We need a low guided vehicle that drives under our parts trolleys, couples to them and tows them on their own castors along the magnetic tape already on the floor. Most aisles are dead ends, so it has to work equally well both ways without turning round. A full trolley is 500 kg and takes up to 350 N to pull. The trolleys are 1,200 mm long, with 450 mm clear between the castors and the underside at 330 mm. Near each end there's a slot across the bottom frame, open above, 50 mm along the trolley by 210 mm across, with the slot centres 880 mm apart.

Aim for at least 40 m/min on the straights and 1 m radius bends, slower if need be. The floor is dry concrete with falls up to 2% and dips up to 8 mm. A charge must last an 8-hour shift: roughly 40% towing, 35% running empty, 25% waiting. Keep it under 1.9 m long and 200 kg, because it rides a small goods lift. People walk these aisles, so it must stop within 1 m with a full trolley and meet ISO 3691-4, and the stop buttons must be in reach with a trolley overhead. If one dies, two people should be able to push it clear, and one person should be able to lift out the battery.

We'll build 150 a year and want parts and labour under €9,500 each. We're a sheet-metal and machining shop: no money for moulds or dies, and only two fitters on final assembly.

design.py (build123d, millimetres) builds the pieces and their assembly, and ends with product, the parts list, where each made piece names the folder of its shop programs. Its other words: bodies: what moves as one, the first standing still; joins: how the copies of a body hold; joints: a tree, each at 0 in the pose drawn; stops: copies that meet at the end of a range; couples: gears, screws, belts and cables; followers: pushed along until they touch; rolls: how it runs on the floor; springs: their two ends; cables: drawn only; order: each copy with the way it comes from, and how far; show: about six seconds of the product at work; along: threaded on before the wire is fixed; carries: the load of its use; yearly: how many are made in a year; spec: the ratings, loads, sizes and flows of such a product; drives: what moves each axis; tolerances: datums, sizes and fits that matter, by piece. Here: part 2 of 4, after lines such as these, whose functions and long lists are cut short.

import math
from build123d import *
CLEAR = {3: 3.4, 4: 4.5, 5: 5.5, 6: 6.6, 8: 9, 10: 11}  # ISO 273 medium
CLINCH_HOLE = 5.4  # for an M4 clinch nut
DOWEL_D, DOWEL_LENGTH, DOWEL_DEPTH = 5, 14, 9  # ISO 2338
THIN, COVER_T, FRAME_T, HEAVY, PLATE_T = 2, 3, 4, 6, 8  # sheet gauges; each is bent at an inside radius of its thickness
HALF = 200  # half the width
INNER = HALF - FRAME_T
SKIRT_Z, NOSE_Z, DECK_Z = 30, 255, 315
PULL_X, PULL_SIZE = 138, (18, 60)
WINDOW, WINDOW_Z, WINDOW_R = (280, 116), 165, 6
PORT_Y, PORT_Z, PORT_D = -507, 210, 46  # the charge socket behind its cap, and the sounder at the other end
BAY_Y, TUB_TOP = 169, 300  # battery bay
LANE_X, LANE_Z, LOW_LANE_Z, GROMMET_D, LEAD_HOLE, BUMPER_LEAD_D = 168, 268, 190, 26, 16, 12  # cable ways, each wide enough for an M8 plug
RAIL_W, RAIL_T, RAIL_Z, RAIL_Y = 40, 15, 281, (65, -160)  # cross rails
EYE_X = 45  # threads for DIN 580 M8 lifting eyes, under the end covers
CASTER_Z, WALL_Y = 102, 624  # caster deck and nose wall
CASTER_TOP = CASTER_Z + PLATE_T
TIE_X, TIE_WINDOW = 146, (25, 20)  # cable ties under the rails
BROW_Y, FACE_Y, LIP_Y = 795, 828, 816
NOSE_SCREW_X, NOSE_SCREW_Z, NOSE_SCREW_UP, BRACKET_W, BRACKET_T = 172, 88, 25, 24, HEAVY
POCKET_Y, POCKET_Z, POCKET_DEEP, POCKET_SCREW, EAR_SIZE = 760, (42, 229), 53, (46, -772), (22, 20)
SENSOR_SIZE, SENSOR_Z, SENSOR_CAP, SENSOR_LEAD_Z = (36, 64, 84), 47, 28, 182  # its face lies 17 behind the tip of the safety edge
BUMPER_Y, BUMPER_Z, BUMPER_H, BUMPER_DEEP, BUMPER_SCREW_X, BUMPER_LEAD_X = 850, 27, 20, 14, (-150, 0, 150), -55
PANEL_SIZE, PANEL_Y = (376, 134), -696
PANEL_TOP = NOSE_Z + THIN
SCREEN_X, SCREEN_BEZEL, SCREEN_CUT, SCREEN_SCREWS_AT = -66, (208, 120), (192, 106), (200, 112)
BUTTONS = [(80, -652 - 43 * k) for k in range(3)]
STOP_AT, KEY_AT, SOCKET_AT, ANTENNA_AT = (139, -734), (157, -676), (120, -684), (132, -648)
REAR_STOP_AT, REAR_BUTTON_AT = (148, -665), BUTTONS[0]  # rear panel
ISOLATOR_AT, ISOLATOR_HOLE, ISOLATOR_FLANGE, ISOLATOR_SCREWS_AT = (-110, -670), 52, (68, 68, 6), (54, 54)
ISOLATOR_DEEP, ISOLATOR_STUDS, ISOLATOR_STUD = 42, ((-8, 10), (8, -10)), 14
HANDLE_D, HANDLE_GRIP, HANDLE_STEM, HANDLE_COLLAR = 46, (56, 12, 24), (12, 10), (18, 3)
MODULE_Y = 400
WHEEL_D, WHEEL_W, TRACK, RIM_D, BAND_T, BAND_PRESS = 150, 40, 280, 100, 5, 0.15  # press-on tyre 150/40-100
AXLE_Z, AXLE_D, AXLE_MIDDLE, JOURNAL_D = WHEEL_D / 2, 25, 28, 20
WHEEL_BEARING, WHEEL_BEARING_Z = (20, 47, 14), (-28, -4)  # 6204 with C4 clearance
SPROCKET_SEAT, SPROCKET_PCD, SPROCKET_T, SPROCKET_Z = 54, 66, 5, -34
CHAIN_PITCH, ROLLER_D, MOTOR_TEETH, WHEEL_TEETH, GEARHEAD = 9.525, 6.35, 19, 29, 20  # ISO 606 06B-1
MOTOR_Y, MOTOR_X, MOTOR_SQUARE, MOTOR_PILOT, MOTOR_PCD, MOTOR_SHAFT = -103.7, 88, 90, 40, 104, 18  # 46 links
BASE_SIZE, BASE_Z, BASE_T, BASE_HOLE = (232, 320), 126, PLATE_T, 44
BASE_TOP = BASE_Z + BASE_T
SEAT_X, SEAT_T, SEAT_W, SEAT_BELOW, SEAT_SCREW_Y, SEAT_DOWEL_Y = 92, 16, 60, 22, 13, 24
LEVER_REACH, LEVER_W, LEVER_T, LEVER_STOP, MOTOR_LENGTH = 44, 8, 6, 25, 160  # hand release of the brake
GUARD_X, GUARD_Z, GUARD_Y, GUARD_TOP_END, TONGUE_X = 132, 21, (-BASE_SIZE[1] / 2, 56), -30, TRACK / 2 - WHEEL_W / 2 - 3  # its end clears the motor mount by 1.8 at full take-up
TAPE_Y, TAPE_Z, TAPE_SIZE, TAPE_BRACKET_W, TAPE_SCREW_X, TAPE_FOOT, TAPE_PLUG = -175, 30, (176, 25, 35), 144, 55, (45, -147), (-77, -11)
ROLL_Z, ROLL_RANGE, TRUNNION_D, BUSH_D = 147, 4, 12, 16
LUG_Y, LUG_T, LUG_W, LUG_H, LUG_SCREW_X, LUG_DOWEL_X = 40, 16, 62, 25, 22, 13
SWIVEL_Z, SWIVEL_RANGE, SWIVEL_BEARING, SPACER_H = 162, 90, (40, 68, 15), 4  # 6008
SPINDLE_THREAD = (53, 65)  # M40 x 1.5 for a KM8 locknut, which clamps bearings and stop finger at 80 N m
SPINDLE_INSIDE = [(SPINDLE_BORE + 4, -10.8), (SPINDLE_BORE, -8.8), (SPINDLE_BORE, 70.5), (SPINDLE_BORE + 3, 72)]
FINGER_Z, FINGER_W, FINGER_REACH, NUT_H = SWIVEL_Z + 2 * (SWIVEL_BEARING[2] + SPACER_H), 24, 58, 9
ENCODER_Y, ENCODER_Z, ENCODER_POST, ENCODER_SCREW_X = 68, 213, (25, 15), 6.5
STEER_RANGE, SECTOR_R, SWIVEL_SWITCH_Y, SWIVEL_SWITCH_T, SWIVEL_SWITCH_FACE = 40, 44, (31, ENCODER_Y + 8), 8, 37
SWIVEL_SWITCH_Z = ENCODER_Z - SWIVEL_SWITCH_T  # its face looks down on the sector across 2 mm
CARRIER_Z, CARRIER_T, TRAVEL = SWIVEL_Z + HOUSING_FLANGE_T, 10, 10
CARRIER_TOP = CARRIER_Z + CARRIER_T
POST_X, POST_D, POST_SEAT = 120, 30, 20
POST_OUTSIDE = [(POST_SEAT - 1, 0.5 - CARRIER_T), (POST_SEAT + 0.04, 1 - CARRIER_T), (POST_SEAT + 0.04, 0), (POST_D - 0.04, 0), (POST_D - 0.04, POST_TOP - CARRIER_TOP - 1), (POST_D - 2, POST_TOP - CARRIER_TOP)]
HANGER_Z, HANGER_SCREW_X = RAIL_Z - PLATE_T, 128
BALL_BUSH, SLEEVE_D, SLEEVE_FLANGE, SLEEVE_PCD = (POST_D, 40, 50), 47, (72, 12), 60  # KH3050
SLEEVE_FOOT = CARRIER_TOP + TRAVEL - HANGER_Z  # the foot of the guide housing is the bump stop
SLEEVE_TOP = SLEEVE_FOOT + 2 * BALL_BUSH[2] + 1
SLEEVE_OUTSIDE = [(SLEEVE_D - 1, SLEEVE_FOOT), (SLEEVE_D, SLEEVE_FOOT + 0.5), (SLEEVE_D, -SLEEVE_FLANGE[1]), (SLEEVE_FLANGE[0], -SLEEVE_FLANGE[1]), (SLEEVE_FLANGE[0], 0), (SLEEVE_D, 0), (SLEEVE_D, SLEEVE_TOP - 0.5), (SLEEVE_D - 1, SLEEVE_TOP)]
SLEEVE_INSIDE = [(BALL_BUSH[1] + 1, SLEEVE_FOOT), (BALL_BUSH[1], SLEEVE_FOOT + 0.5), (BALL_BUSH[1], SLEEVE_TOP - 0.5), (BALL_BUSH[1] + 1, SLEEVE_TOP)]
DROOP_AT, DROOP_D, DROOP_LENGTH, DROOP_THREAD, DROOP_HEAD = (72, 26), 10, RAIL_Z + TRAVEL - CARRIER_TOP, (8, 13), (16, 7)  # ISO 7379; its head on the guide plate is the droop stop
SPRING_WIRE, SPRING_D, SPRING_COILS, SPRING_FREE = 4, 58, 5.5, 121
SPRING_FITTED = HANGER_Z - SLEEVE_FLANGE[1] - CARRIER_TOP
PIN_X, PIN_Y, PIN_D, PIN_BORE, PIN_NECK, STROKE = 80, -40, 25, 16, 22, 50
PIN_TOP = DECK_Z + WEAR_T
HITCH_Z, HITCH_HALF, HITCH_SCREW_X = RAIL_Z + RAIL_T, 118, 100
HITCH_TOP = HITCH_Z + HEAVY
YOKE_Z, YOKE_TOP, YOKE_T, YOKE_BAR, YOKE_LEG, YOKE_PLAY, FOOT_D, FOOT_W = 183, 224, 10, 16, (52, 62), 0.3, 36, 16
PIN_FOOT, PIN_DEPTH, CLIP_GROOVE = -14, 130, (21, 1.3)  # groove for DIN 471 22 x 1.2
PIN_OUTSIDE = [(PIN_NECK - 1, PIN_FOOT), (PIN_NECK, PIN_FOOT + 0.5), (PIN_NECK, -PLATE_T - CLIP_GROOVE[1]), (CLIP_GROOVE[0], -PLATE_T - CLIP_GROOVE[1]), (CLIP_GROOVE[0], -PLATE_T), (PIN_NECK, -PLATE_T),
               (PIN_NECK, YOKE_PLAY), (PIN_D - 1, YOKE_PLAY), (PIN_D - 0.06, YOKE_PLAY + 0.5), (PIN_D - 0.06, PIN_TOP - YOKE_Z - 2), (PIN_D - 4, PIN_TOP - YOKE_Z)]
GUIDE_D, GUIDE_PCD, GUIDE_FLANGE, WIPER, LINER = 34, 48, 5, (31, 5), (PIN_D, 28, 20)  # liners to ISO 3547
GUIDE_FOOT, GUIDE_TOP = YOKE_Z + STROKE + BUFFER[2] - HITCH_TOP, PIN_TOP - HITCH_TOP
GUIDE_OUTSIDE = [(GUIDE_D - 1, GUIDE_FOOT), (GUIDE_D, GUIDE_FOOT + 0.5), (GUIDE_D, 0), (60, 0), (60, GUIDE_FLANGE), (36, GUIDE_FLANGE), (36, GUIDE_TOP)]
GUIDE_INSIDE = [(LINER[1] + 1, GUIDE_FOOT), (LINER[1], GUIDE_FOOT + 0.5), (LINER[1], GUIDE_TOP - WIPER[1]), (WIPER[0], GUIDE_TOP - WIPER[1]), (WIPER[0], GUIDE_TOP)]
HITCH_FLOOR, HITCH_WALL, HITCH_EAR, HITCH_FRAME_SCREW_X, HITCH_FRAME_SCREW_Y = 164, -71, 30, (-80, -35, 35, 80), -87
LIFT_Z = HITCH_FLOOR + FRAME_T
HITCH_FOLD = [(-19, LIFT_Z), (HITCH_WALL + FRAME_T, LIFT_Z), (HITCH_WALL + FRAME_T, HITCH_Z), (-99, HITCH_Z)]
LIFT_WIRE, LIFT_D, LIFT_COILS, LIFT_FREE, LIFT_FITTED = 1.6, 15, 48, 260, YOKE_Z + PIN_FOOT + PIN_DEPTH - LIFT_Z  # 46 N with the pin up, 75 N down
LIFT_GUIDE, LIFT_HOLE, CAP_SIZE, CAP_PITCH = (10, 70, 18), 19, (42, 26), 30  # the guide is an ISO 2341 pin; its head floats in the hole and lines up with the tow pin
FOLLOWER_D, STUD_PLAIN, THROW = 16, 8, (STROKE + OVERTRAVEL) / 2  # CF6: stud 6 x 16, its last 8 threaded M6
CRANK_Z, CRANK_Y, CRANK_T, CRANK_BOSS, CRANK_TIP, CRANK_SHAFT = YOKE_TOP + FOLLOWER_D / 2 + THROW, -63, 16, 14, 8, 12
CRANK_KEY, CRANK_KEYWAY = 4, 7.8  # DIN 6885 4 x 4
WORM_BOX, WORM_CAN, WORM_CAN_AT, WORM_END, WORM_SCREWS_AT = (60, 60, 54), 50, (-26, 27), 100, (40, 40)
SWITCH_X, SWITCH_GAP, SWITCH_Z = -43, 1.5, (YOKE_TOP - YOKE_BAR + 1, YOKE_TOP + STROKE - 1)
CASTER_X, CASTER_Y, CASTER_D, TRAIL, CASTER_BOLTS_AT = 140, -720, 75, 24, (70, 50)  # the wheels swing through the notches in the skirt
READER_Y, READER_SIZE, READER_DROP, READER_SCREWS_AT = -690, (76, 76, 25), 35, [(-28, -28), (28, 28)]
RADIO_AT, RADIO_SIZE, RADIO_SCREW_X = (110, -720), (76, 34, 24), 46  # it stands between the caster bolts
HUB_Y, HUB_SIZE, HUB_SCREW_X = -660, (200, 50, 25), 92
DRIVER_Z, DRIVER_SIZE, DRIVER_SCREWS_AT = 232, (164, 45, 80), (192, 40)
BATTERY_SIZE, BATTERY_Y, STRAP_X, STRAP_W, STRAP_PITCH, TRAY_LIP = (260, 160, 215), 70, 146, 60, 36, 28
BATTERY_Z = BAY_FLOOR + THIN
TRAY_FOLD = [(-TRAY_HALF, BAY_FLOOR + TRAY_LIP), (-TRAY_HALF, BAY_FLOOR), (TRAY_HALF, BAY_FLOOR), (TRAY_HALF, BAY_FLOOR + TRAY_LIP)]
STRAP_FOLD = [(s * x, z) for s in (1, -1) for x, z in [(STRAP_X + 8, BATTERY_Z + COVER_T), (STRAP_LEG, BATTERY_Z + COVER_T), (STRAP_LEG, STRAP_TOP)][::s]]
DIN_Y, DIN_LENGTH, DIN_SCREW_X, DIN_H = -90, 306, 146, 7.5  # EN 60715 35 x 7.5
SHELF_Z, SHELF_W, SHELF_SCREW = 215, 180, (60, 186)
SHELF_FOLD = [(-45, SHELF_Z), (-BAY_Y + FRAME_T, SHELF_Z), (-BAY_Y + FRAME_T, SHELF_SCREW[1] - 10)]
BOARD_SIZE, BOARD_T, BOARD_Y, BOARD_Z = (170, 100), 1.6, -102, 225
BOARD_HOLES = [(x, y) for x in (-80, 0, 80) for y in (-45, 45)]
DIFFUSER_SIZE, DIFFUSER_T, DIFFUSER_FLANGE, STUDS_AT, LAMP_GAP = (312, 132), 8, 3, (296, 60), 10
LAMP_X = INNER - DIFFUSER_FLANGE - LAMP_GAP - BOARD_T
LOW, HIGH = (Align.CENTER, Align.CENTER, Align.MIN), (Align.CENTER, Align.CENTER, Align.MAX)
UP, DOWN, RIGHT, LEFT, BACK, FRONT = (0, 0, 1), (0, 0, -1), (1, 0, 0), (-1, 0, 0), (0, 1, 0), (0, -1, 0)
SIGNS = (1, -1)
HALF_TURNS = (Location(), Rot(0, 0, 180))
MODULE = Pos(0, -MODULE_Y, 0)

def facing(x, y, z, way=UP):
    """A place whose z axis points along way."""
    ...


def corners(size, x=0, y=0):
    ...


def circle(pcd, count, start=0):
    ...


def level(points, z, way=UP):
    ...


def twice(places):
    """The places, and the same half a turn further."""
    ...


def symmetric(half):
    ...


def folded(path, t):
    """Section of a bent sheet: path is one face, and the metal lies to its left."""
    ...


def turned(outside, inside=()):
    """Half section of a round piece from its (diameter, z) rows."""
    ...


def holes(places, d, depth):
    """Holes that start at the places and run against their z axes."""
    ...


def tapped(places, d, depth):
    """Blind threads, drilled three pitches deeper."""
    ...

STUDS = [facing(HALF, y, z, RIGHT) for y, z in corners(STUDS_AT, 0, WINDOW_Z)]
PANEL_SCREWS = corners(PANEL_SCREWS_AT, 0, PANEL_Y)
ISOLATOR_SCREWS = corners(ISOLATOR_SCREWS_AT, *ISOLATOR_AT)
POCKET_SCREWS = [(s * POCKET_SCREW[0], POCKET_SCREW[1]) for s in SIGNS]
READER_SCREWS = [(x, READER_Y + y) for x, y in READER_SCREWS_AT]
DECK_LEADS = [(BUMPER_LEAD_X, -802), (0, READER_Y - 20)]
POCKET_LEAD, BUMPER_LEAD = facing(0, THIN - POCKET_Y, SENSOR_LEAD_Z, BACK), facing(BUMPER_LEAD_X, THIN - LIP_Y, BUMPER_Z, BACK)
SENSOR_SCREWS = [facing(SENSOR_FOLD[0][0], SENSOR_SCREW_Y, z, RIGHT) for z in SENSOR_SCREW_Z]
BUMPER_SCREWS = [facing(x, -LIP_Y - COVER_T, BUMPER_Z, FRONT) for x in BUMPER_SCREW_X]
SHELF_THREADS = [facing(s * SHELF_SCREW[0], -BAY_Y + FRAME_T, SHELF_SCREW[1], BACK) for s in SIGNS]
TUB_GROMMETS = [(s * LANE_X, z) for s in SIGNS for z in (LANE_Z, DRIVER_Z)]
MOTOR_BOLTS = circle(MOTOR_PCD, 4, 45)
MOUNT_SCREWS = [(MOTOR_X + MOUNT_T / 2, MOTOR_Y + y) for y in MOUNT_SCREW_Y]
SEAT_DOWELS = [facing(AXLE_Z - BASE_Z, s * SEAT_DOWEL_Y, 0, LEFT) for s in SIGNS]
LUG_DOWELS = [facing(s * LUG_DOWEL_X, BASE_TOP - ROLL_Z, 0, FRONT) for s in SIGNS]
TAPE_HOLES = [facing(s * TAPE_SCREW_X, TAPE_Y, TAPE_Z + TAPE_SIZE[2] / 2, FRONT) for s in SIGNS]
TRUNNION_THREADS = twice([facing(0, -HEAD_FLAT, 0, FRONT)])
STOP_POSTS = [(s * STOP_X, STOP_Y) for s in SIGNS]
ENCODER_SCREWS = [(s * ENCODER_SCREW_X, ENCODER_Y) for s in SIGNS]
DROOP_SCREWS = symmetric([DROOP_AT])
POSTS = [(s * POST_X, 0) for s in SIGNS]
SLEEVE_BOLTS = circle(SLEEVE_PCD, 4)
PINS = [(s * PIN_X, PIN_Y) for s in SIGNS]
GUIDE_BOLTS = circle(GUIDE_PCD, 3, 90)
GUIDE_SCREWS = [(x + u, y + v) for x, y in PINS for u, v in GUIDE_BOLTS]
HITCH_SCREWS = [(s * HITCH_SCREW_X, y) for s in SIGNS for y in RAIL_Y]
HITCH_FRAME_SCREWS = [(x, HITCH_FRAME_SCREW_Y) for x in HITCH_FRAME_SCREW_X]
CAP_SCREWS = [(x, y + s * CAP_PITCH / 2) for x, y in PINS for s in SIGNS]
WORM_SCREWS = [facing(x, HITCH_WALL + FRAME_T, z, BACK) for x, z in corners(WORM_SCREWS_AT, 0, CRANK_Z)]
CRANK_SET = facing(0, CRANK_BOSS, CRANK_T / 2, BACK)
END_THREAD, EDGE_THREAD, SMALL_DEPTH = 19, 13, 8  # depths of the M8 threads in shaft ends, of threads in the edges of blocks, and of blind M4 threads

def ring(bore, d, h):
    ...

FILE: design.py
def make_guide_housing():
    with BuildPart() as part:
        revolve(turned(SLEEVE_OUTSIDE, SLEEVE_INSIDE), Axis.Z)
        holes(level(SLEEVE_BOLTS, 0), 6, SLEEVE_FLANGE[1])
    return part.part


def make_suspension_post():
    with BuildPart() as part:
        revolve(turned(POST_OUTSIDE), Axis.Z)
        tapped([facing(0, 0, POST_OUTSIDE[0][1], DOWN)], 8, END_THREAD)
    return part.part


def make_suspension_spring():
    return ring(SPRING_D - 2 * SPRING_WIRE, SPRING_D, SPRING_FITTED)


def make_encoder_post():
    with BuildPart() as part:
        Box(*ENCODER_POST, SWIVEL_SWITCH_Z - CARRIER_TOP, align=LOW)
        holes(level([(s * ENCODER_SCREW_X, 0) for s in SIGNS], SWIVEL_SWITCH_Z - CARRIER_TOP), CLEAR[4], SWIVEL_SWITCH_Z - CARRIER_TOP)
    return part.part


# ---------------------------------------------------------------- hitch
def make_hitch_plate():
    front, back = RAIL_Y[1] - RAIL_W / 2, RAIL_Y[0] + RAIL_W / 2
    with BuildPart() as part:
        with BuildSketch() as plate:
            Polygon(*symmetric([(HITCH_HALF, front), (HITCH_HALF, back), (EYE_X + 21, back), (EYE_X + 21, 5)]), align=None)
            fillet(plate.vertices(), 8)
            with Locations((0, -128)):
                RectangleRounded(150, 50, 10, mode=Mode.SUBTRACT)
            with Locations(*POSTS):
                Circle(POST_D / 2 + 4, mode=Mode.SUBTRACT)
            with Locations((0, DROOP_AT[1])):
                SlotCenterToCenter(2 * DROOP_AT[0], DROOP_HEAD[0] + 6, mode=Mode.SUBTRACT)
        extrude(amount=HEAVY)
        holes(level(PINS, HEAVY), GUIDE_D + 0.3, HEAVY)
        holes(level(GUIDE_SCREWS, HEAVY), 5, HEAVY)
        holes(level(HITCH_SCREWS, HEAVY), CLEAR[8] + 1, HEAVY)
        holes(level(HITCH_FRAME_SCREWS, HEAVY), CLEAR[5] + 0.5, HEAVY)
        holes([facing(0, CRANK_Y + CRANK_T / 2, HEAVY)], 12, HEAVY)  # for a key to the crank's set screw
    return part.part


def make_hitch_frame():
    with BuildPart() as part:
        extrude(Plane.YZ * folded(HITCH_FOLD, FRAME_T), PIN_X + HITCH_EAR / 2, both=True)
        with BuildSketch(Plane.XZ):
            with Locations((0, LIFT_Z)):
                RectangleRounded(2 * PIN_X - HITCH_EAR, 48, 8)
        extrude(amount=-HITCH_WALL, mode=Mode.SUBTRACT)
        fillet(part.edges().filter_by(Axis.Z).group_by(Axis.Y)[-1], HITCH_EAR / 2 - 1)
        holes(level(HITCH_FRAME_SCREWS, HITCH_Z), 5, FRAME_T)
        holes(level(PINS, LIFT_Z), LIFT_HOLE, FRAME_T)
        holes(level(CAP_SCREWS, LIFT_Z), 4, FRAME_T)
        holes(WORM_SCREWS, CLEAR[5], FRAME_T)
        holes([facing(0, HITCH_WALL, CRANK_Z, FRONT)], CRANK_SHAFT + 6, FRAME_T)
        holes([facing(SWITCH_X, HITCH_WALL, z, FRONT) for z in SWITCH_Z], 8.5, FRAME_T)
    return part.part


def make_yoke(height=YOKE_TOP - YOKE_Z):
    """The cam follower runs on its ground top edge."""
    with BuildPart() as part:
        with BuildSketch() as arch:
            Polygon(*symmetric([(YOKE_LEG[0], YOKE_TOP - YOKE_Z - YOKE_BAR), (YOKE_LEG[0], 0), (YOKE_LEG[1], 0), (YOKE_LEG[1], height)]), align=None)
            fillet(arch.vertices().group_by(Axis.Y)[1], 5)
            chamfer(arch.vertices().group_by(Axis.Y)[-1], 3)
        extrude(amount=YOKE_T / 2, both=True)
    return part.part


def make_yoke_foot():
    with BuildPart() as part:
        with BuildSketch():
            Circle(FOOT_D / 2)
            Rectangle(PIN_X - YOKE_LEG[0], FOOT_W, align=(Align.MAX, Align.CENTER))
        extrude(amount=-PLATE_T)
        holes([Location()], PIN_NECK + 0.4, PLATE_T)
    return part.part


def make_tow_pin():
    with BuildPart() as part:
        revolve(turned(PIN_OUTSIDE), Axis.Z)
        holes([facing(0, 0, PIN_FOOT, DOWN)], PIN_BORE, PIN_DEPTH)
    return part.part


def make_pin_bush():
    with BuildPart() as part:
        revolve(turned(GUIDE_OUTSIDE, GUIDE_INSIDE), Axis.Z)
        holes(level(GUIDE_BOLTS, GUIDE_FLANGE), CLEAR[5], GUIDE_FLANGE)
    return part.part


def make_pin_spring():
    return ring(LIFT_D - 2 * LIFT_WIRE, LIFT_D, LIFT_FITTED)


def make_spring_cap():
    with BuildPart() as part:
        with BuildSketch():
            SlotOverall(*CAP_SIZE, rotation=90)
        extrude(amount=-COVER_T)
        holes(level([(0, s * CAP_PITCH / 2) for s in SIGNS], 0), CLEAR[4], COVER_T)
    return part.part


def make_crank():
    with BuildPart() as part:
        with BuildSketch() as arm:
            Polygon((-CRANK_BOSS, CRANK_BOSS), (-CRANK_BOSS, -THROW - CRANK_TIP), (CRANK_BOSS, -THROW - CRANK_TIP), (CRANK_BOSS, CRANK_BOSS), align=None)
            fillet(arm.vertices().group_by(Axis.Y)[0], 12)
            fillet(arm.vertices().group_by(Axis.Y)[-1], 8)
            Circle(CRANK_SHAFT / 2, mode=Mode.SUBTRACT)
        extrude(amount=CRANK_T)
        chamfer([e for e in part.edges().filter_by(GeomType.CIRCLE) if e.is_closed], 0.5)
        Box(CRANK_KEYWAY, CRANK_KEY, CRANK_T, align=(Align.MIN, Align.CENTER, Align.MIN), mode=Mode.SUBTRACT)
        holes([facing(0, -THROW, CRANK_T)], 6, CRANK_T)
        holes([CRANK_SET], 5, CRANK_BOSS)
    return part.part


# ---------------------------------------------------------------- battery bay
def make_battery_tray():
    with BuildPart() as part:
        extrude(Plane.YZ * folded(TRAY_FOLD, THIN), STRAP_FOLD[0][0], both=True)
        holes(level(corners((2 * STRAP_X, STRAP_PITCH)), BATTERY_Z), CLEAR[4] + 0.5, THIN)
    return part.part


def make_battery_strap():
    with BuildPart() as part:
        extrude(Plane.XZ * folded(STRAP_FOLD, COVER_T), STRAP_W / 2, both=True)
        holes(level(corners((2 * STRAP_X, STRAP_PITCH)), BATTERY_Z + COVER_T), CLEAR[4] + 0.5, COVER_T)
    return part.part


def make_board_tray():
    with BuildPart() as part:
        extrude(Plane.YZ * folded(SHELF_FOLD, THIN), SHELF_W / 2, both=True)
        holes([p * Pos(0, 0, THIN) for p in SHELF_THREADS], CLEAR[4] + 0.5, THIN)
        holes(level([(x, BOARD_Y + y) for x, y in BOARD_HOLES], SHELF_Z), 4.2, THIN)
    return part.part


# ---------------------------------------------------------------- bought parts
def make_screw(size):
    standard, numbers = size.split()
    d, length = map(int, numbers[1:].split("x"))
    key = {3: 2, 4: 2.5, 5: 3, 6: 4, 8: 5, 10: 6}[d]
    top = {"ISO4762": d, "ISO7380": 0.55 * d, "ISO4017": {8: 5.3, 10: 6.4}.get(d)}.get(standard, 0)
    with BuildPart() as part:
        revolve(turned([(d - 1, -length), (d, 0.5 - length), (d, 0)]), Axis.Z)
        if standard == "ISO4762":
            head, key = {3: 5.5, 4: 7, 5: 8.5, 6: 10, 8: 13}[d], {3: 2.5, 4: 3, 5: 4, 6: 5, 8: 6}[d]
            revolve(turned([(head, 0), (head, 0.9 * top), (0.9 * head, top)]), Axis.Z)
        if standard == "ISO7380":
            head = {3: 5.7, 4: 7.6, 5: 9.5, 6: 10.5, 8: 14}[d]
            revolve(turned([(head, 0), (head, 0.15 * top), (0.85 * head, 0.55 * top), (0.52 * head, top)]), Axis.Z)
        if standard == "ISO10642":
            Cone(d / 2, 1.12 * d, 0.62 * d, align=HIGH)
        with BuildSketch(Plane.XY.offset(top)):
            RegularPolygon({8: 13, 10: 16}[d] / 2 if standard == "ISO4017" else key / 2 - 0.2 * (standard == "ISO4026"), 6, major_radius=False)
        if standard == "ISO4017":
            extrude(amount=-top)
        else:
            extrude(amount=-0.4 * d, mode=Mode.SUBTRACT)
    return part.part


def make_nut(d, across, height, collar=0):
    with BuildPart() as part:
        with BuildSketch():
            RegularPolygon(across / 2, 6, major_radius=False)
        extrude(amount=height)
        Cylinder(0.46 * across, height + collar, align=LOW)
        Cylinder(d / 2, height + collar, align=LOW, mode=Mode.SUBTRACT)
    return part.part


def round_part(outside, inside=()):
    with BuildPart() as part:
        revolve(turned(outside, inside), Axis.Z)
    return part.part


def make_bearing_inner(size):
    return ring(size[0], size[0] + 0.32 * (size[1] - size[0]), size[2])


def make_bearing_outer(size):
    bore, d, h = size
    seal, land = bore + 0.32 * (d - bore) + 0.1, d - 0.22 * (d - bore)
    return round_part([(d, 0), (d, h)], [(land, 0), (land, 0.3), (seal, 0.3), (seal, h - 0.3), (land, h - 0.3), (land, h)])


MOTOR_PLUG = (0, MOTOR_Y + 57, AXLE_Z + 25)


def make_gearmotor():
    with BuildPart() as part:
        with BuildSketch():
            RectangleRounded(MOTOR_SQUARE, MOTOR_SQUARE, 6)
        extrude(amount=-50)
        with BuildSketch(Plane.XY.offset(-50)) as stator:
            Rectangle(MOTOR_SQUARE - 2, MOTOR_SQUARE - 2)
            chamfer(stator.vertices(), 12)
        extrude(amount=-70)
        Cylinder(39, MOTOR_LENGTH, align=HIGH)
        with Locations((LEVER_STOP, LEVER_W / 2 + 2.5, -MOTOR_LENGTH), (-LEVER_W / 2 - 2.5, -LEVER_STOP, -MOTOR_LENGTH)):
            Cylinder(2.5, LEVER_T, align=HIGH)
        Cylinder(MOTOR_PILOT / 2 - 0.03, 3, align=LOW)
        with Locations(facing(AXLE_Z - MOTOR_PLUG[2], 0, -MOTOR_X, BACK)):
            Cylinder(8, MOTOR_PLUG[1] - MOTOR_Y, align=LOW)
        holes([facing(0, 0, 3)], MOTOR_SHAFT + 0.1, 28)
        holes(level(MOTOR_BOLTS, 0), 8, 18)
        holes([facing(0, 0, -MOTOR_LENGTH, DOWN)], LEVER_W + 0.1, 12)
    return part.part


def make_brake_lever():
    with BuildPart() as part:
        with BuildSketch():
            Circle(LEVER_W)
            with Locations((LEVER_REACH / 2, 0)):
                SlotOverall(LEVER_REACH, LEVER_W)
        extrude(amount=-LEVER_T)
        Cylinder(LEVER_W / 2, 12, align=LOW)
    return part.part


def make_tyre():
    with BuildPart() as part:
        with BuildSketch(Plane.XZ) as tread:
            with Locations((WHEEL_D / 2, 0)):
                Rectangle((WHEEL_D - RIM_D) / 2 - BAND_T, WHEEL_W, align=(Align.MAX, Align.CENTER))
            fillet(tread.vertices().group_by(Axis.X)[-1], 4)
        revolve(axis=Axis.Z)
    return part.part


def make_dowel():
    return round_part([(DOWEL_D - 1, 0), (DOWEL_D, 0.5), (DOWEL_D, DOWEL_LENGTH - 0.5), (DOWEL_D - 1, DOWEL_LENGTH)])


def make_bush(size):
    return ring(size[0], size[1] + 0.04, size[2])


def make_gearmotor_shaft():
    with BuildPart() as part:
        revolve(turned([(MOTOR_SHAFT, -24.9), (MOTOR_SHAFT, 38), (MOTOR_SHAFT - 2, 39)]), Axis.Z)
        with Locations((-8.5, 0, 19)):
            Box(6, 6, 18, align=LOW)  # key, DIN 6885 6 x 6
    return part.part


def pitch_radius(teeth):
    return CHAIN_PITCH / 2 / math.sin(math.pi / teeth)


CHAIN_SLANT = math.asin((pitch_radius(WHEEL_TEETH) - pitch_radius(MOTOR_TEETH)) / -MOTOR_Y)
CHAIN_RUN = -MOTOR_Y * math.cos(CHAIN_SLANT) / CHAIN_PITCH  # in links, like the two wraps
WHEEL_WRAP, MOTOR_WRAP = WHEEL_TEETH * (0.5 + CHAIN_SLANT / math.pi), MOTOR_TEETH * (0.5 - CHAIN_SLANT / math.pi)
MOTOR_PHASE = math.pi + CHAIN_SLANT - 2 * math.pi * (WHEEL_WRAP + CHAIN_RUN) / MOTOR_TEETH


def chain_point(link, out=0):
    """Where the chain lies so many links from the start of its wrap round the wheel."""
    if link <= WHEEL_WRAP:
        return Vector(pitch_radius(WHEEL_TEETH) + out, 0).rotate(Axis.Z, 360 * link / WHEEL_TEETH - math.degrees(CHAIN_SLANT))
    on, off = WHEEL_WRAP + CHAIN_RUN, WHEEL_WRAP + CHAIN_RUN + MOTOR_WRAP
    if on <= link <= off:
        return Vector(0, MOTOR_Y) + Vector(pitch_radius(MOTOR_TEETH) + out, 0).rotate(Axis.Z, 360 * link / MOTOR_TEETH + math.degrees(MOTOR_PHASE))
    start, end = (WHEEL_WRAP, on) if link < on else (off, 0)
    return chain_point(start, out) + (chain_point(end, out) - chain_point(start, out)) * ((link - start) / CHAIN_RUN)


def toothed(teeth, phase):
    seat = ROLLER_D / 2 + 0.15
    with BuildSketch() as gap:
        Circle(seat)
        Polygon((-1.2, 3.05), (-1.2, -3.05), (3.2, -4.9), (3.2, 4.9), align=None)
    with BuildSketch() as plate:
        Circle(pitch_radius(teeth) + 2.6)
        with PolarLocations(pitch_radius(teeth), teeth, math.degrees(phase)):
            add(gap.sketch, mode=Mode.SUBTRACT)
    return plate.sketch


def make_wheel_sprocket():
    with BuildPart() as part:
        extrude(toothed(WHEEL_TEETH, -CHAIN_SLANT), SPROCKET_T, dir=UP)
        holes([facing(0, 0, SPROCKET_T)], SPROCKET_SEAT, SPROCKET_T)
        holes(level(circle(SPROCKET_PCD, 4), SPROCKET_T), CLEAR[5], SPROCKET_T)
    return part.part


def make_motor_sprocket():
    with BuildPart() as part:
        extrude(toothed(MOTOR_TEETH, MOTOR_PHASE), SPROCKET_T, dir=UP)
        Cylinder(20, 20, align=LOW)
        holes([facing(0, 0, 20)], MOTOR_SHAFT + 0.02, 20)
        with Locations((-8.7, 0, 0)):
            Box(6, 6.02, 20, align=LOW, mode=Mode.SUBTRACT)
        holes([facing(-20, 0, 12, LEFT)], 6, 9)
    return part.part


def make_chain():
    on = WHEEL_WRAP + CHAIN_RUN
    with BuildSketch() as plates:
        for out, mode in ((4.1, Mode.ADD), (-4.1, Mode.SUBTRACT)):
            a, b, c, d, e, f = (chain_point(link, out) for link in (0, WHEEL_WRAP / 2, WHEEL_WRAP, on, on + MOTOR_WRAP / 2, on + MOTOR_WRAP))
            with BuildLine():
                ThreePointArc(a, b, c)
                Line(c, d)
                ThreePointArc(d, e, f)
                Line(f, a)
            make_face(mode=mode)
    with BuildPart() as part:
        for z in (-0.4 - 2.6, SPROCKET_T + 0.4):
            extrude(Plane.XY.offset(z) * plates.sketch, 2.6, dir=UP)
        with Locations(*[chain_point(k) + Vector(0, 0, SPROCKET_T / 2) for k in range(round(on + MOTOR_WRAP + CHAIN_RUN))]):
            Cylinder(ROLLER_D / 2, 12.4)
    return part.part


def make_tape_sensor():
    with BuildPart() as part:
        Box(*TAPE_SIZE, align=(Align.CENTER, Align.MAX, Align.MIN))
        chamfer(part.edges().filter_by(Axis.X).group_by(Axis.Y)[0], 3)
        holes([facing(s * TAPE_SCREW_X, -TAPE_SIZE[1], TAPE_SIZE[2] / 2, FRONT) for s in SIGNS], CLEAR[4], TAPE_SIZE[1])
        with Locations((*TAPE_PLUG, TAPE_SIZE[2])):
            Cylinder(6, 12, align=LOW)
    return part.part


def make_shoulder_screw(d, length, thread, head):
    """ISO 7379; thread and head are (diameter, length)."""
    top = length + head[1]
    with BuildPart() as part:
        revolve(turned([(thread[0] - 1, -thread[1]), (thread[0], 0.5 - thread[1]), (thread[0], 0), (d - 0.04, 0), (d - 0.04, length), (head[0], length), (head[0], top - 1), (head[0] - 2, top)]), Axis.Z)
        with BuildSketch(Plane.XY.offset(top)):
            RegularPolygon(d / 4, 6, major_radius=False)
        extrude(amount=4 - head[1], mode=Mode.SUBTRACT)
    return part.part

def make_locknut():
    with BuildPart() as part:
        revolve(turned([(58, 0), (58, NUT_H - 2), (50, NUT_H)], [(40, 0), (40, NUT_H)]), Axis.Z)
        with PolarLocations(29, 4, 45):
            Box(5, 6, NUT_H, align=LOW, mode=Mode.SUBTRACT)
    return part.part


def make_encoder_head():
    with BuildPart() as part:
        with Locations((0, (27.5 + ENCODER_Y + 8) / 2, 0)):
            Box(ENCODER_POST[0], ENCODER_Y + 8 - 27.5, 10, align=LOW)
        holes(level(ENCODER_SCREWS, 10), CLEAR[4], 10)
    return part.part


def make_swivel_switch():
    near, far = SWIVEL_SWITCH_Y
    with BuildPart() as part:
        with Locations((0, (near + far) / 2, 0)):
            Box(ENCODER_POST[0], far - near, SWIVEL_SWITCH_T, align=LOW)
        chamfer(part.edges().filter_by(Axis.Z).group_by(Axis.Y)[0], 3)
        holes([facing(0, SWIVEL_SWITCH_FACE, 0, DOWN)], 10, 0.2)  # sensing face
        holes(level(ENCODER_SCREWS, SWIVEL_SWITCH_T), CLEAR[4], SWIVEL_SWITCH_T)
    return part.part


def make_worm_gearmotor():
    with BuildPart() as part:
        with BuildSketch():
            RectangleRounded(*WORM_BOX[:2], 5)
        extrude(amount=WORM_BOX[2])
        with Locations(facing(WORM_END, *WORM_CAN_AT, RIGHT)):
            Cylinder(WORM_CAN / 2, WORM_END - 10, align=HIGH)
        with Locations((0, 0, WORM_BOX[2])):
            Cylinder(16, 10, align=LOW)  # angle sensor
        holes([facing(0, 0, 0, DOWN)], CRANK_SHAFT + 0.1, 25)
        holes(level(corners(WORM_SCREWS_AT), 0, DOWN), 5, 10)
    return part.part


def make_worm_shaft():
    end = HITCH_WALL - CRANK_Y - CRANK_T + 1
    with BuildPart() as part:
        revolve(turned([(CRANK_SHAFT - 1, end), (CRANK_SHAFT - 0.02, end + 0.5), (CRANK_SHAFT - 0.02, 24.9)]), Axis.Z)
        with Locations((CRANK_KEYWAY - 0.3, 0, end + 1)):
            Box(CRANK_KEY, CRANK_KEY - 0.02, CRANK_T - 2, align=(Align.MAX, Align.CENTER, Align.MIN))
    return part.part


def make_spring_guide():
    d, length, head = LIFT_GUIDE
    return round_part([(head, -FRAME_T), (head, 0), (d, 0), (d, length - 2), (d - 2, length)])


def make_wiper():
    return round_part([(WIPER[0] + 0.2, 0), (WIPER[0] + 0.2, WIPER[1])], [(28, 0), (PIN_D - 0.2, 2.4), (PIN_D - 0.2, 2.8), (29, 1), (29, WIPER[1])])


def make_circlip():
    with BuildPart() as part:
        with BuildSketch():
            with Locations((0, -0.7)):
                Circle(13.8)
            with Locations((0, 13)):
                RectangleRounded(12, 5, 2)
            Circle(CLIP_GROOVE[0] / 2, mode=Mode.SUBTRACT)
            Rectangle(2, 20, align=(Align.CENTER, Align.MIN), mode=Mode.SUBTRACT)
        extrude(amount=-1.2)
    return part.part


def make_grommet(bore, hole, t):
    return round_part([(hole + 6, -2), (hole + 6, 0), (hole, 0), (hole, t), (hole + 2, t), (hole + 2, t + 2)], [(bore, -2), (bore, t + 2)])


def make_caster_plate():
    with BuildPart() as part:
        with BuildSketch():
            RectangleRounded(90, 70, 8)
        extrude(amount=-4)
        revolve(turned([(24, -22), (24, -18.1), (14, -18.1), (14, -10), (56, -10), (62, -4)]), Axis.Z)
        holes(level(corners(CASTER_BOLTS_AT), 0), CLEAR[8] + 0.5, 4)
    return part.part


def make_caster_fork():
    axle = CASTER_D / 2 - CASTER_Z
    with BuildPart() as part:
        with BuildSketch(Plane.YZ):
            Polygon((-22, -14), (22, -14), (TRAIL + 11, axle + 3), (TRAIL + 6, axle - 10), (TRAIL - 8, axle - 10), align=None)
        extrude(amount=21, both=True)
        with Locations((0, 0, -18)):
            Box(36, 120, 80, align=HIGH, mode=Mode.SUBTRACT)
        revolve(turned([(62, -18), (62, -13), (56, -10.1)]), Axis.Z)
        holes([facing(0, 0, -10)], 14.2, 8)
        with Locations(facing(0, TRAIL, axle, RIGHT)):
            Cylinder(5, 48)
    return part.part


def make_caster_wheel():
    with BuildPart() as part:
        Cylinder(CASTER_D / 2, 32)
        fillet(part.edges().filter_by(GeomType.CIRCLE), 5)
        Cylinder(10, 35.6)
        Cylinder(5.05, 35.6, mode=Mode.SUBTRACT)
    return part.part


SENSOR_BACK = -POCKET_Y - FRAME_T - 5


def make_obstacle_sensor():
    with BuildPart() as part:
        Box(*SENSOR_SIZE, align=(Align.CENTER, Align.MAX, Align.MIN))
        fillet(part.edges().filter_by(Axis.Z).group_by(Axis.Y)[0], 12)
        holes([Pos(0, -SENSOR_BACK, -SENSOR_Z) * p * Pos(0, 0, -FRAME_T) for p in SENSOR_SCREWS], 4, 8)
        with Locations((0, -8, SENSOR_SIZE[2])):
            Cylinder(5, 10, align=LOW)
    return part.part


def make_safety_edge():
    with BuildPart() as part:
        with BuildSketch(Plane.YZ) as section:
            with Locations(((LIP_Y - BUMPER_Y - BUMPER_DEEP) / 2, -1)):
                Rectangle(BUMPER_Y - LIP_Y - BUMPER_DEEP, BUMPER_H - 2)
            fillet(section.vertices().group_by(Axis.X)[0], 7)
            with Locations((-BUMPER_DEEP + 1, 0)):
                Rectangle(2, 9.8)
            Polygon((2 - BUMPER_DEEP, -5.8), (7 - BUMPER_DEEP, -3.5), (7 - BUMPER_DEEP, 3.5), (2 - BUMPER_DEEP, 5.8), align=None)  # the foot clips in from the front
        extrude(amount=HALF, both=True)
    return part.part


def make_touch_screen():
    with BuildPart() as part:
        with BuildSketch():
            RectangleRounded(*SCREEN_BEZEL, 3)
        extrude(amount=6)
        with BuildSketch():
            RectangleRounded(SCREEN_CUT[0] - 1, SCREEN_CUT[1] - 1, 2)
        extrude(amount=-30)
        with Locations((0, 0, 6)):
            Box(156, 88, 1.5, align=HIGH, mode=Mode.SUBTRACT)
        holes(level(corners(SCREEN_SCREWS_AT), 0, DOWN), 3, 5)
        with Locations((-12, -10, -30)):
            Box(30, 12, 12, align=HIGH)
    return part.part


def make_display():
    with BuildPart() as part:
        Box(156, 88, 1, align=LOW)
    return part.part


PANEL_DEEP, ANTENNA_STUD = 50, 18


def panel_device(d, head):
    """What is screwed into a panel hole of diameter d: its rows above the panel, and its body below."""
    return round_part([(d - 3, -PANEL_DEEP), (d - 3, -18), (d, -18), (d, 0), *head])


def make_antenna():
    return round_part([(16, -ANTENNA_STUD), (16, 0), (20, 0), (20, 4), (13, 6), (11, 22), (7, 24)])


def make_push_button():
    return panel_device(22, [(28, 0), (28, 3), (25, 6), (20, 6), (20, 7), (17, 8)])


def make_stop_button():
    with BuildPart() as part:
        revolve(turned([(19, -PANEL_DEEP), (19, -18), (22, -18), (22, THIN), (29, THIN), (29, 10), (22, 10), (22, 15), (38, 15), (38, 22), (32, 26), (16, 28)]), Axis.Z)
        fillet([e for e in part.edges().filter_by(GeomType.CIRCLE) if e.bounding_box().min.Z > 21], 4)
    return part.part


def make_key_switch():
    with BuildPart() as part:
        add(panel_device(22, [(29, 0), (29, 9), (24, 13)]))
        with Locations(Pos(0, 0, 13) * Rot(0, 0, 60)):
            Box(7, 24, 16, align=LOW)
        fillet(part.edges().group_by(Axis.Z)[-1], 2)
    return part.part


def make_isolator():
    height, peg = ISOLATOR_FLANGE[2], HANDLE_GRIP[1] / 2 + 2
    with BuildPart() as part:
        with BuildSketch():
            RectangleRounded(*ISOLATOR_FLANGE[:2], 6)
        extrude(amount=height)
        Cylinder(ISOLATOR_HOLE / 2 - 1, ISOLATOR_DEEP, align=HIGH)
        with Locations(*level(ISOLATOR_STUDS, -ISOLATOR_DEEP)):
            Cylinder(4, ISOLATOR_STUD, align=HIGH)
        with Locations((HANDLE_D / 2 + 3, -peg, height), (-peg, HANDLE_D / 2 + 3, height)):
            Cylinder(2, 5, align=LOW)  # stops at on and off
        holes([facing(0, 0, height)], HANDLE_STEM[0] + 0.1, HANDLE_STEM[1])
        holes([facing(0, 0, height - HANDLE_STEM[1] + HANDLE_COLLAR[1] + 0.3)], HANDLE_COLLAR[0] + 0.4, HANDLE_COLLAR[1] + 0.3)
        holes(level(corners(ISOLATOR_SCREWS_AT), height), CLEAR[4], height)
    return part.part


def make_isolator_handle():
    with BuildPart() as part:
        with BuildSketch():
            with Locations(((HANDLE_GRIP[0] - HANDLE_D) / 2, 0)):
                RectangleRounded(*HANDLE_GRIP[:2], 3)
        extrude(amount=HANDLE_GRIP[2])
        fillet(part.edges().group_by(Axis.Z)[-1], 2)
        Cylinder(HANDLE_D / 2, 8, align=LOW)
        Cylinder(HANDLE_STEM[0] / 2, HANDLE_STEM[1], align=HIGH)
        with Locations((0, 0, -HANDLE_STEM[1])):
            Cylinder(HANDLE_COLLAR[0] / 2, HANDLE_COLLAR[1], align=LOW)
        holes([facing(HANDLE_D / 2, HANDLE_GRIP[1] / 2, 15, BACK)], 7, HANDLE_GRIP[1])  # for a padlock, which holds its latch in at off
    return part.part


def make_pendant_socket():
    with BuildPart() as part:
        add(panel_device(16, [(20, 0), (20, 2), (16, 2), (16, 9)]))
        holes([facing(0, 0, 9)], 12.5, 7)
    return part.part


def make_flush_pull():
    with BuildPart() as part:
        with BuildSketch():
            RectangleRounded(PULL_SIZE[0] + 4, PULL_SIZE[1] + 4, 6)
        extrude(amount=1)
        with BuildSketch():
            RectangleRounded(PULL_SIZE[0] - 0.1, PULL_SIZE[1] - 0.1, 4)
        extrude(amount=-16)
        with BuildSketch(Plane.XZ):
            Polygon(*symmetric([(PULL_SIZE[0] / 2 + 0.5, -COVER_T - 0.05), (PULL_SIZE[0] / 2 - 0.1, -COVER_T - 3)]), align=None)
        extrude(amount=8, both=True)
        with BuildSketch(Plane.XY.offset(1)):
            RectangleRounded(PULL_SIZE[0] - 3, PULL_SIZE[1] - 3, 3)
        extrude(amount=-15.5, mode=Mode.SUBTRACT)
        with GridLocations(PULL_SIZE[0], 17.5, 2, 2):
            Box(5, 1.5, 17, align=HIGH, mode=Mode.SUBTRACT)
        with Locations((0, 0, -14)):
            with GridLocations(PULL_SIZE[0], 0, 2, 1):
                Box(6, 17.5, 3, align=HIGH, mode=Mode.SUBTRACT)
    return part.part


PORT_DEEP = 34


def make_port_body():
    return round_part([(40, -PORT_DEEP), (40, -16), (PORT_D - 1, -16), (PORT_D - 1, 0), (58, 0), (57, 1.5), (47, 1.5), (47, 0.2), (40, 0.2)])


def make_charge_socket():
    with BuildPart() as part:
        add(make_port_body())
        holes([facing(0, 0, 0.2)], 36, 18)
    return part.part


def make_port_cap():
    with BuildPart() as part:
        revolve(turned([(35, -6), (36.05, -5.5), (36.05, 0), (46.5, 0), (46.5, 1), (45, 1.5)]), Axis.Z)
        with Locations((23, 0, 0)):
            Box(6, 12, 1.5, align=LOW, mode=Mode.SUBTRACT)  # nail notch
    return part.part


def make_sounder():
    with BuildPart() as part:
        add(make_port_body())
        holes(level([(0, 0), *circle(18, 6)], 0.2), 4, 6)
    return part.part


def make_radio():
    with BuildPart() as part:
        Box(*RADIO_SIZE, align=LOW)
        Box(2 * RADIO_SCREW_X + 14, RADIO_SIZE[1], THIN, align=LOW)
        with Locations(*[(20 * s, 0, RADIO_SIZE[2]) for s in SIGNS]):
            Cylinder(5, 10, align=LOW)
        holes(level([(s * RADIO_SCREW_X, 0) for s in SIGNS], THIN), CLEAR[5], THIN)
    return part.part


def make_cable_tie():
    with BuildPart() as part:
        with BuildSketch(Plane.XZ):
            with Locations((LANE_X - TIE_X, -TIE_WINDOW[1] / 2 - 2)):
                RectangleRounded(TIE_WINDOW[0] + 4, TIE_WINDOW[1] + 4, 3)
            with Locations((LANE_X - TIE_X - 15, -1)):
                Rectangle(28, 2)
            with Locations((LANE_X - TIE_X, -TIE_WINDOW[1] / 2 - 2)):
                RectangleRounded(*TIE_WINDOW, 2, mode=Mode.SUBTRACT)
        extrude(amount=5, both=True)
        holes([Location()], CLEAR[4], 2)
    return part.part


def make_clinch_nut():
    return round_part([(CLINCH_HOLE, -0.9), (CLINCH_HOLE, 0), (7.9, 0), (7.9, 2)], [(4, -0.9), (4, 2)])


def hub_port(column, row):
    return (26 * (column - 3), HUB_Y + 22 * row - 11, CASTER_TOP + HUB_SIZE[2] + 14)


def make_sensor_hub():
    with BuildPart() as part:
        Box(*HUB_SIZE, align=LOW)
        fillet(part.edges().filter_by(Axis.Z), 6)
        with Locations(*[(x, y - HUB_Y, HUB_SIZE[2]) for x, y, _ in (hub_port(c, r) for c in range(7) for r in range(2))]):
            Cylinder(5.5, 14, align=LOW)
        with Locations(facing(0, -14, 13, RIGHT)):
            Cylinder(8, HUB_SIZE[0] + 30)
        holes(level([(s * HUB_SCREW_X, 0) for s in SIGNS], HUB_SIZE[2]), CLEAR[5], HUB_SIZE[2])
    return part.part


def make_tag_reader():
    with BuildPart() as part:
        Box(*READER_SIZE, align=HIGH)
        fillet(part.edges().filter_by(Axis.Z), 8)
        with Locations((0, -20, 0)):
            Cylinder(7, 18, align=LOW)
        holes(level(READER_SCREWS_AT, 0), CLEAR[5], READER_SIZE[2])
    return part.part


DRIVER_PLUGS = {"motor": (28, 260), "tape": (55, 243), "encoder": (0, ENCODER_Z + 5)}
DRIVER_SOCKETS = {"power": (1, 0), "CAN": (-1, 8), "stop": (-1, -8)}  # in the end faces: side and height
DRIVER_FACE, DRIVER_END, DRIVER_SOCKET_Y = MODULE_Y - BAY_Y - DRIVER_SIZE[1] - 14, DRIVER_SIZE[0] / 2 + 14, -34


def make_motor_driver():
    with BuildPart() as part:
        Box(DRIVER_SCREWS_AT[0] + 14, 4, DRIVER_SIZE[2], align=(Align.CENTER, Align.MAX, Align.CENTER))
        Box(*DRIVER_SIZE, align=(Align.CENTER, Align.MAX, Align.CENTER))
        with Locations(*[(10 * k, -26, s * DRIVER_SIZE[2] / 2) for s in SIGNS for k in range(-7, 8)]):
            Box(4, 38, 6, mode=Mode.SUBTRACT)
        with Locations(*[facing(x, -DRIVER_SIZE[1], z - DRIVER_Z, FRONT) for x, z in {(s * x, z) for s in SIGNS for x, z in DRIVER_PLUGS.values()}]):
            Cylinder(8, 14, align=LOW)
        with Locations(*[facing(s * DRIVER_END, DRIVER_SOCKET_Y, z, (s, 0, 0)) for s, z in DRIVER_SOCKETS.values()]):
            Cylinder(7, 14, align=HIGH)
        holes([facing(x, 0, z, BACK) for x, z in corners(DRIVER_SCREWS_AT)], CLEAR[4], 4)
    return part.part


TERMINAL_X, TERMINAL_Y, HANDLE_SIZE, HANDLE_Y = 102, BATTERY_Y - 60, (130, 14, 42), 48


def make_battery():
    with BuildPart() as part:
        Box(*BATTERY_SIZE, align=LOW)
        fillet(part.edges().filter_by(Axis.Z), 8)
        chamfer(part.edges().filter_by(GeomType.LINE).group_by(Axis.Z)[0], 2)
        with Locations((TERMINAL_X, TERMINAL_Y - BATTERY_Y, BATTERY_SIZE[2])):
            Box(37, 24, 16, align=LOW)  # power plug, SB50
        with Locations((-TERMINAL_X, TERMINAL_Y - BATTERY_Y, BATTERY_SIZE[2])):
            Box(16, 24, 14, align=LOW)  # data plug
        with Locations(*[(0, s * HANDLE_Y, BATTERY_SIZE[2]) for s in SIGNS]):
            Box(*HANDLE_SIZE, align=LOW)
            Box(HANDLE_SIZE[0] - 20, HANDLE_SIZE[1], HANDLE_SIZE[2] - 10, align=LOW, mode=Mode.SUBTRACT)
    return part.part


DIN_SECTION = [(s * u, v) for s in SIGNS for u, v in [(13.5, 0), (13.5, DIN_H - 1), (17.5, DIN_H - 1), (17.5, DIN_H), (12.5, DIN_H), (12.5, 1)][::s]]
# x and width; the fuses stand clear of the board tray, in reach from above
DIN_UNITS = {"Battery terminals": (-123, 28), "Converter": (-84, 40), "Contactor": (-45, 36), "Power terminals": (25, 28), "Safety relay": (62, 45), "Charge relay": (95, 18), "Charge fuse": (114, 18), "Main fuse": (133, 18)}
CONTACTOR_STEP, DIN_SHOULDER = 37, 60


def make_din_rail():
    with BuildPart() as part:
        with BuildSketch(Plane.YZ):
            Polygon(*DIN_SECTION, align=None)
        extrude(amount=DIN_LENGTH / 2, both=True)
        holes(level([(s * DIN_SCREW_X, 0) for s in SIGNS], 1), 5.2, 1)
    return part.part


def make_din_unit(name):
    with BuildPart() as part:
        with BuildSketch(Plane.YZ):
            Polygon(*symmetric([(17.5, DIN_H), (17.5, DIN_H - 1), (15.5, DIN_H - 1), (15.5, 4), (45, 4), (45, DIN_SHOULDER), (22.5, DIN_SHOULDER), (22.5, DIN_SHOULDER + 22)]), align=None)
        extrude(amount=DIN_UNITS[name][1] / 2, both=True)
    return part.part


# ---------------------------------------------------------------- where the copies stand
def ends(places):
    return twice([places] if isinstance(places, Location) else places)


def modules(places):
    return ends([MODULE * p for p in ([places] if isinstance(places, Location) else places)])


def drives(places):
    return modules(ends(places))


def beyond(places, distance):
    return [p * Pos(0, 0, distance) for p in places]


def flipped(places, distance):
    return [p * Rot(180, 0, 0) for p in beyond(places, distance)]


ALONG_X, ALONG_Y = Rot(0, 90, 0), Rot(90, 0, 0)
WHEEL, MOTOR = Pos(TRACK / 2, 0, AXLE_Z) * ALONG_X, Pos(MOTOR_X, MOTOR_Y, AXLE_Z) * ALONG_X
MOTOR_SPROCKET = MOTOR * Pos(0, 0, TRACK / 2 + SPROCKET_Z - MOTOR_X)
SEAT, LUG = Pos(SEAT_X, 0, AXLE_Z) * ALONG_X, Pos(0, -LUG_Y, ROLL_Z) * ALONG_Y
WHEEL_BEARINGS = drives([WHEEL * Pos(0, 0, z) for z in WHEEL_BEARING_Z])
SWIVEL_BEARINGS = [Pos(0, 0, SWIVEL_Z + k * (SWIVEL_BEARING[2] + SPACER_H)) for k in range(2)]
WORM, CRANK = Pos(0, HITCH_WALL, CRANK_Z) * ALONG_Y, Pos(0, CRANK_Y + CRANK_T, CRANK_Z) * ALONG_Y
SWITCHES = [facing(SWITCH_X, HITCH_WALL, z, FRONT) for z in SWITCH_Z]
SWITCH_OUT = PIN_Y - YOKE_T / 2 - SWITCH_GAP - HITCH_WALL - 20
RAILS = modules([Pos(0, y, RAIL_Z + RAIL_T / 2) for y in RAIL_Y])
CASTERS = [Pos(e * s * CASTER_X, e * CASTER_Y, CASTER_Z) for e in SIGNS for s in SIGNS]
BUMPER, PORT = Pos(0, -LIP_Y, BUMPER_Z), facing(HALF, PORT_Y, PORT_Z, RIGHT)
REAR = HALF_TURNS[1]
STOP_BUTTONS = [Pos(*STOP_AT, PANEL_TOP), REAR * Pos(*REAR_STOP_AT, PANEL_TOP)]
START_BUTTONS = [Pos(*BUTTONS[0], PANEL_TOP), REAR * Pos(*REAR_BUTTON_AT, PANEL_TOP)]
ISOLATOR = REAR * Pos(*ISOLATOR_AT, PANEL_TOP)
BOARD_POSTS = [(x, BOARD_Y + y) for x, y in BOARD_HOLES]

PLACES = {
    "Battery tub": [Location()],
    "Side plate": ends(Location()),
    "Cross rail": RAILS,
    "Cable tie": [rail * p for rail in RAILS for p in twice([Pos(TIE_X, 0, -RAIL_T / 2)])],
    "Caster deck": ends(Location()),
    "Nose wall": ends(Pos(0, -WALL_Y, CASTER_TOP) * ALONG_Y),
    "Nose bracket": ends([Pos(s * NOSE_SCREW_X, 0, 0) for s in SIGNS]),
    "Nose": ends(Location()),
    "Nose cheek": ends([Plane.YZ.offset(s * (HALF - THIN / 2)).location for s in SIGNS]),
    "End cover": ends(Location()),
    "Battery lid": [Location()],
    "Flush pull": [Pos(s * PULL_X, 0, DECK_Z) for s in SIGNS],
    "Wear plate": modules(Pos(0, PIN_Y, DECK_Z)),
    "Control plate": [Pos(0, 0, NOSE_Z)],
    "Rear plate": [REAR * Pos(0, 0, NOSE_Z)],
    "Clinch nut": ends(level(PANEL_SCREWS, NOSE_Z - THIN, DOWN)),
    "Touch screen": [Pos(SCREEN_X, PANEL_Y, PANEL_TOP)],
    "Display": [Pos(SCREEN_X, PANEL_Y, PANEL_TOP + 4.5)],
    "Start button": START_BUTTONS,
    "Hold button": [Pos(*BUTTONS[1], PANEL_TOP)],
    "Reset button": [Pos(*BUTTONS[2], PANEL_TOP)],
    "Emergency stop button": STOP_BUTTONS,
    "Stop collar": STOP_BUTTONS,
    "Key switch": [Pos(*KEY_AT, PANEL_TOP)],
    "Isolator": [ISOLATOR],
    "Isolator handle": [ISOLATOR * Pos(0, 0, ISOLATOR_FLANGE[2] + 0.2)],
    "Isolator nut": [REAR * p for p in level(ISOLATOR_SCREWS, NOSE_Z, DOWN)],
    "Pendant socket": [Pos(*SOCKET_AT, PANEL_TOP)],
    "Antenna": [Pos(*ANTENNA_AT, PANEL_TOP)],
    "Radio": [Pos(*RADIO_AT, CASTER_TOP)],
    "Button nut": level([*BUTTONS, STOP_AT, KEY_AT], NOSE_Z, DOWN) + [REAR * p for p in level([REAR_STOP_AT, REAR_BUTTON_AT], NOSE_Z, DOWN)],
    "Socket nut": level([SOCKET_AT, ANTENNA_AT], NOSE_Z, DOWN),
    "Sensor pocket": ends(Location()),
    "Pocket cap": ends([Pos(0, -POCKET_Y, z) for z in (POCKET_Z[0], POCKET_Z[1] - THIN)]),
    "Pocket ear": ends([Pos(*point, CASTER_TOP) * turn for point, turn in zip(POCKET_SCREWS, HALF_TURNS)]),
    "Sensor bracket": ends(Location()),
    "Obstacle sensor": ends(Pos(0, SENSOR_BACK, SENSOR_Z)),
    "Sensor window": ends(Pos(0, SENSOR_BACK - SENSOR_SIZE[1] + SENSOR_SIZE[0] / 2, SENSOR_Z + SENSOR_SIZE[2])),
    "Bumper rail": ends(BUMPER),
    "Safety edge": ends(BUMPER),
    "Bumper nut": ends(flipped(BUMPER_SCREWS, -COVER_T - THIN)),
    "Diffuser": ends(Pos(0, 0, WINDOW_Z) * Plane.YZ.offset(INNER - DIFFUSER_FLANGE).location),
    "Lamp board": ends(Pos(0, 0, WINDOW_Z) * Plane.YZ.offset(LAMP_X).location),
    "Lamp stud": ends(flipped(STUDS, 0)),
    "Lamp spacer": ends(flipped(STUDS, -FRAME_T - DIFFUSER_FLANGE)),
    "Lamp nut": ends(flipped(STUDS, LAMP_X - HALF)),
    "Charge socket": [PORT],
    "Sounder": [REAR * PORT],
    "Port cap": [PORT * Pos(0, 0, 0.2)],
    "Port nut": ends(flipped([PORT], -FRAME_T)),
    "Grommet": ends([facing(x, -BAY_Y, z, BACK) for x, z in TUB_GROMMETS] + [facing(x, -WALL_Y, LOW_LANE_Z, FRONT) for x in (-LANE_X, 0, LANE_X)]),
    "Deck grommet": ends(level(DECK_LEADS, CASTER_Z)),
    "Pocket grommet": ends(flipped([POCKET_LEAD], 0)),
    "Bumper lead bush": ends(BUMPER_LEAD),
    "Caster plate": CASTERS,
    "Caster fork": CASTERS,
    "Caster wheel": [p * Pos(0, TRAIL, CASTER_D / 2 - CASTER_Z) * ALONG_X for p in CASTERS],
    "Sensor hub": ends(Pos(0, HUB_Y, CASTER_TOP)),
    "Tag reader": [Pos(0, READER_Y, CASTER_Z - READER_DROP)],
    "Reader spacer": level(READER_SCREWS, CASTER_Z - READER_DROP),
    "Motor driver": ends(Pos(0, -BAY_Y, DRIVER_Z)),
    "Base plate": modules(Pos(0, 0, BASE_Z)),
    "Axle seat": drives(SEAT),
    "Seat dowel": drives([SEAT * p for p in beyond(SEAT_DOWELS, BASE_T - DOWEL_LENGTH)]),
    "Lug dowel": drives([LUG * p for p in beyond(LUG_DOWELS, BASE_T - DOWEL_LENGTH)]),
    "Axle": modules(Pos(0, 0, AXLE_Z) * ALONG_X),
    "Roll lug": drives(LUG),
    "Roll bush": drives(LUG * Pos(0, 0, -LUG_T / 2)),
    "Trunnion screw": modules([Pos(0, 0, ROLL_Z) * p for p in TRUNNION_THREADS]),
    "Wheel hub": drives(WHEEL),
    "Tyre": drives(WHEEL),
    "Tyre band": drives(WHEEL * Pos(0, 0, -WHEEL_W / 2)),
    "Wheel bearing inner": WHEEL_BEARINGS,
    "Wheel bearing outer": WHEEL_BEARINGS,
    "Wheel spacer": drives(WHEEL * Pos(0, 0, WHEEL_BEARING_Z[0] + WHEEL_BEARING[2])),
    "End washer": drives(WHEEL * Pos(0, 0, WHEEL_BEARING_Z[1] + WHEEL_BEARING[2])) + modules(level(POSTS, CARRIER_Z, DOWN)),
    "Wheel sprocket": drives(WHEEL * Pos(0, 0, SPROCKET_Z)),
    "Chain": drives(WHEEL * Pos(0, 0, SPROCKET_Z)),
    "Motor sprocket": drives(MOTOR_SPROCKET),
    "Gearmotor": drives(MOTOR),
    "Gearmotor shaft": drives(MOTOR),
    "Brake lever": drives(MOTOR * Pos(0, 0, -MOTOR_LENGTH - 0.2)),
    "Motor mount": drives(MOTOR),
    "Chain guard": drives(Location()),
    "Guard end": drives(Pos(GUARD_X - THIN, GUARD_Y[0] + THIN, GUARD_Z + THIN) * ALONG_Y),
    "Chain shield": drives(Location()),
    "Mount washer": drives(level(MOUNT_SCREWS, BASE_TOP)),
    "Bracket clinch nut": drives(flipped(TAPE_HOLES, -COVER_T)),
    "Tape sensor bracket": drives(Location()),
    "Tape sensor": drives(Pos(0, TAPE_Y, TAPE_Z)),
    "Swivel spindle": modules(Pos(0, 0, ROLL_Z)),
    "Spindle bush": modules([facing(0, 0, ROLL_Z + SPINDLE_INSIDE[0][1], DOWN), facing(0, 0, ROLL_Z + SPINDLE_INSIDE[-1][1])]),
    "Swivel housing": modules(Pos(0, 0, SWIVEL_Z)),
    "Swivel bearing inner": modules(SWIVEL_BEARINGS),
    "Swivel bearing outer": modules(SWIVEL_BEARINGS),
    "Swivel spacer": modules(beyond(SWIVEL_BEARINGS, SWIVEL_BEARING[2])),
    "Stop finger": modules(Pos(0, 0, FINGER_Z)),
    "Locknut": modules(Pos(0, 0, FINGER_Z + COVER_T)),
    "Encoder ring": modules(Pos(0, 0, ROLL_Z + SPINDLE_THREAD[1] + 0.5)),
    "Encoder head": modules(Pos(0, 0, ENCODER_Z)),
    "Swivel switch": modules(Pos(0, 0, SWIVEL_SWITCH_Z)),
    "Encoder post": modules(Pos(0, ENCODER_Y, CARRIER_TOP)),
    "Stop post": modules(level(STOP_POSTS, CARRIER_TOP)),
    "Carrier": modules(Pos(0, 0, CARRIER_Z)),
    "Suspension post": modules(level(POSTS, CARRIER_TOP)),
    "Suspension spring": modules(level(POSTS, CARRIER_TOP)),
    "Droop screw": modules(level(DROOP_SCREWS, CARRIER_TOP)),
    "Guide plate": modules(Pos(0, 0, HANGER_Z)),
    "Guide housing": modules(level(POSTS, HANGER_Z)),
    "Ball bush": modules([Pos(x, y, z) for x, y in POSTS for z in (HANGER_Z + SLEEVE_FOOT + 0.5, HANGER_Z + SLEEVE_TOP - BALL_BUSH[2])]),
    "Hitch plate": modules(Pos(0, 0, HITCH_Z)),
    "Hitch frame": modules(Location()),
    "Hitch motor": modules(WORM),
    "Hitch motor shaft": modules(WORM),
    "Crank": modules(CRANK),
    "Cam follower": modules(facing(0, CRANK_Y + CRANK_T, CRANK_Z - THROW, BACK)),
    "Yoke": modules(Pos(0, PIN_Y, YOKE_Z) * ALONG_Y),
    "Yoke foot": modules([Pos(*point, YOKE_Z) * turn for point, turn in zip(PINS, HALF_TURNS)]),
    "Tow pin": modules([Pos(x, y, YOKE_Z) for x, y in PINS]),
    "Circlip": modules([Pos(x, y, YOKE_Z - PLATE_T) for x, y in PINS]),
    "Pin buffer": modules(level(PINS, YOKE_Z)),
    "Pin bush": modules([Pos(x, y, HITCH_TOP) for x, y in PINS]),
    "Pin liner": modules([Pos(x, y, z) for x, y in PINS for z in (HITCH_TOP + GUIDE_FOOT + 0.5, PIN_TOP - WIPER[1] - LINER[2])]),
    "Wiper": modules(level(PINS, PIN_TOP - WIPER[1])),
    "Pin spring": modules(level(PINS, LIFT_Z)),
    "Spring guide": modules(level(PINS, LIFT_Z)),
    "Spring cap": modules(level(PINS, HITCH_FLOOR)),
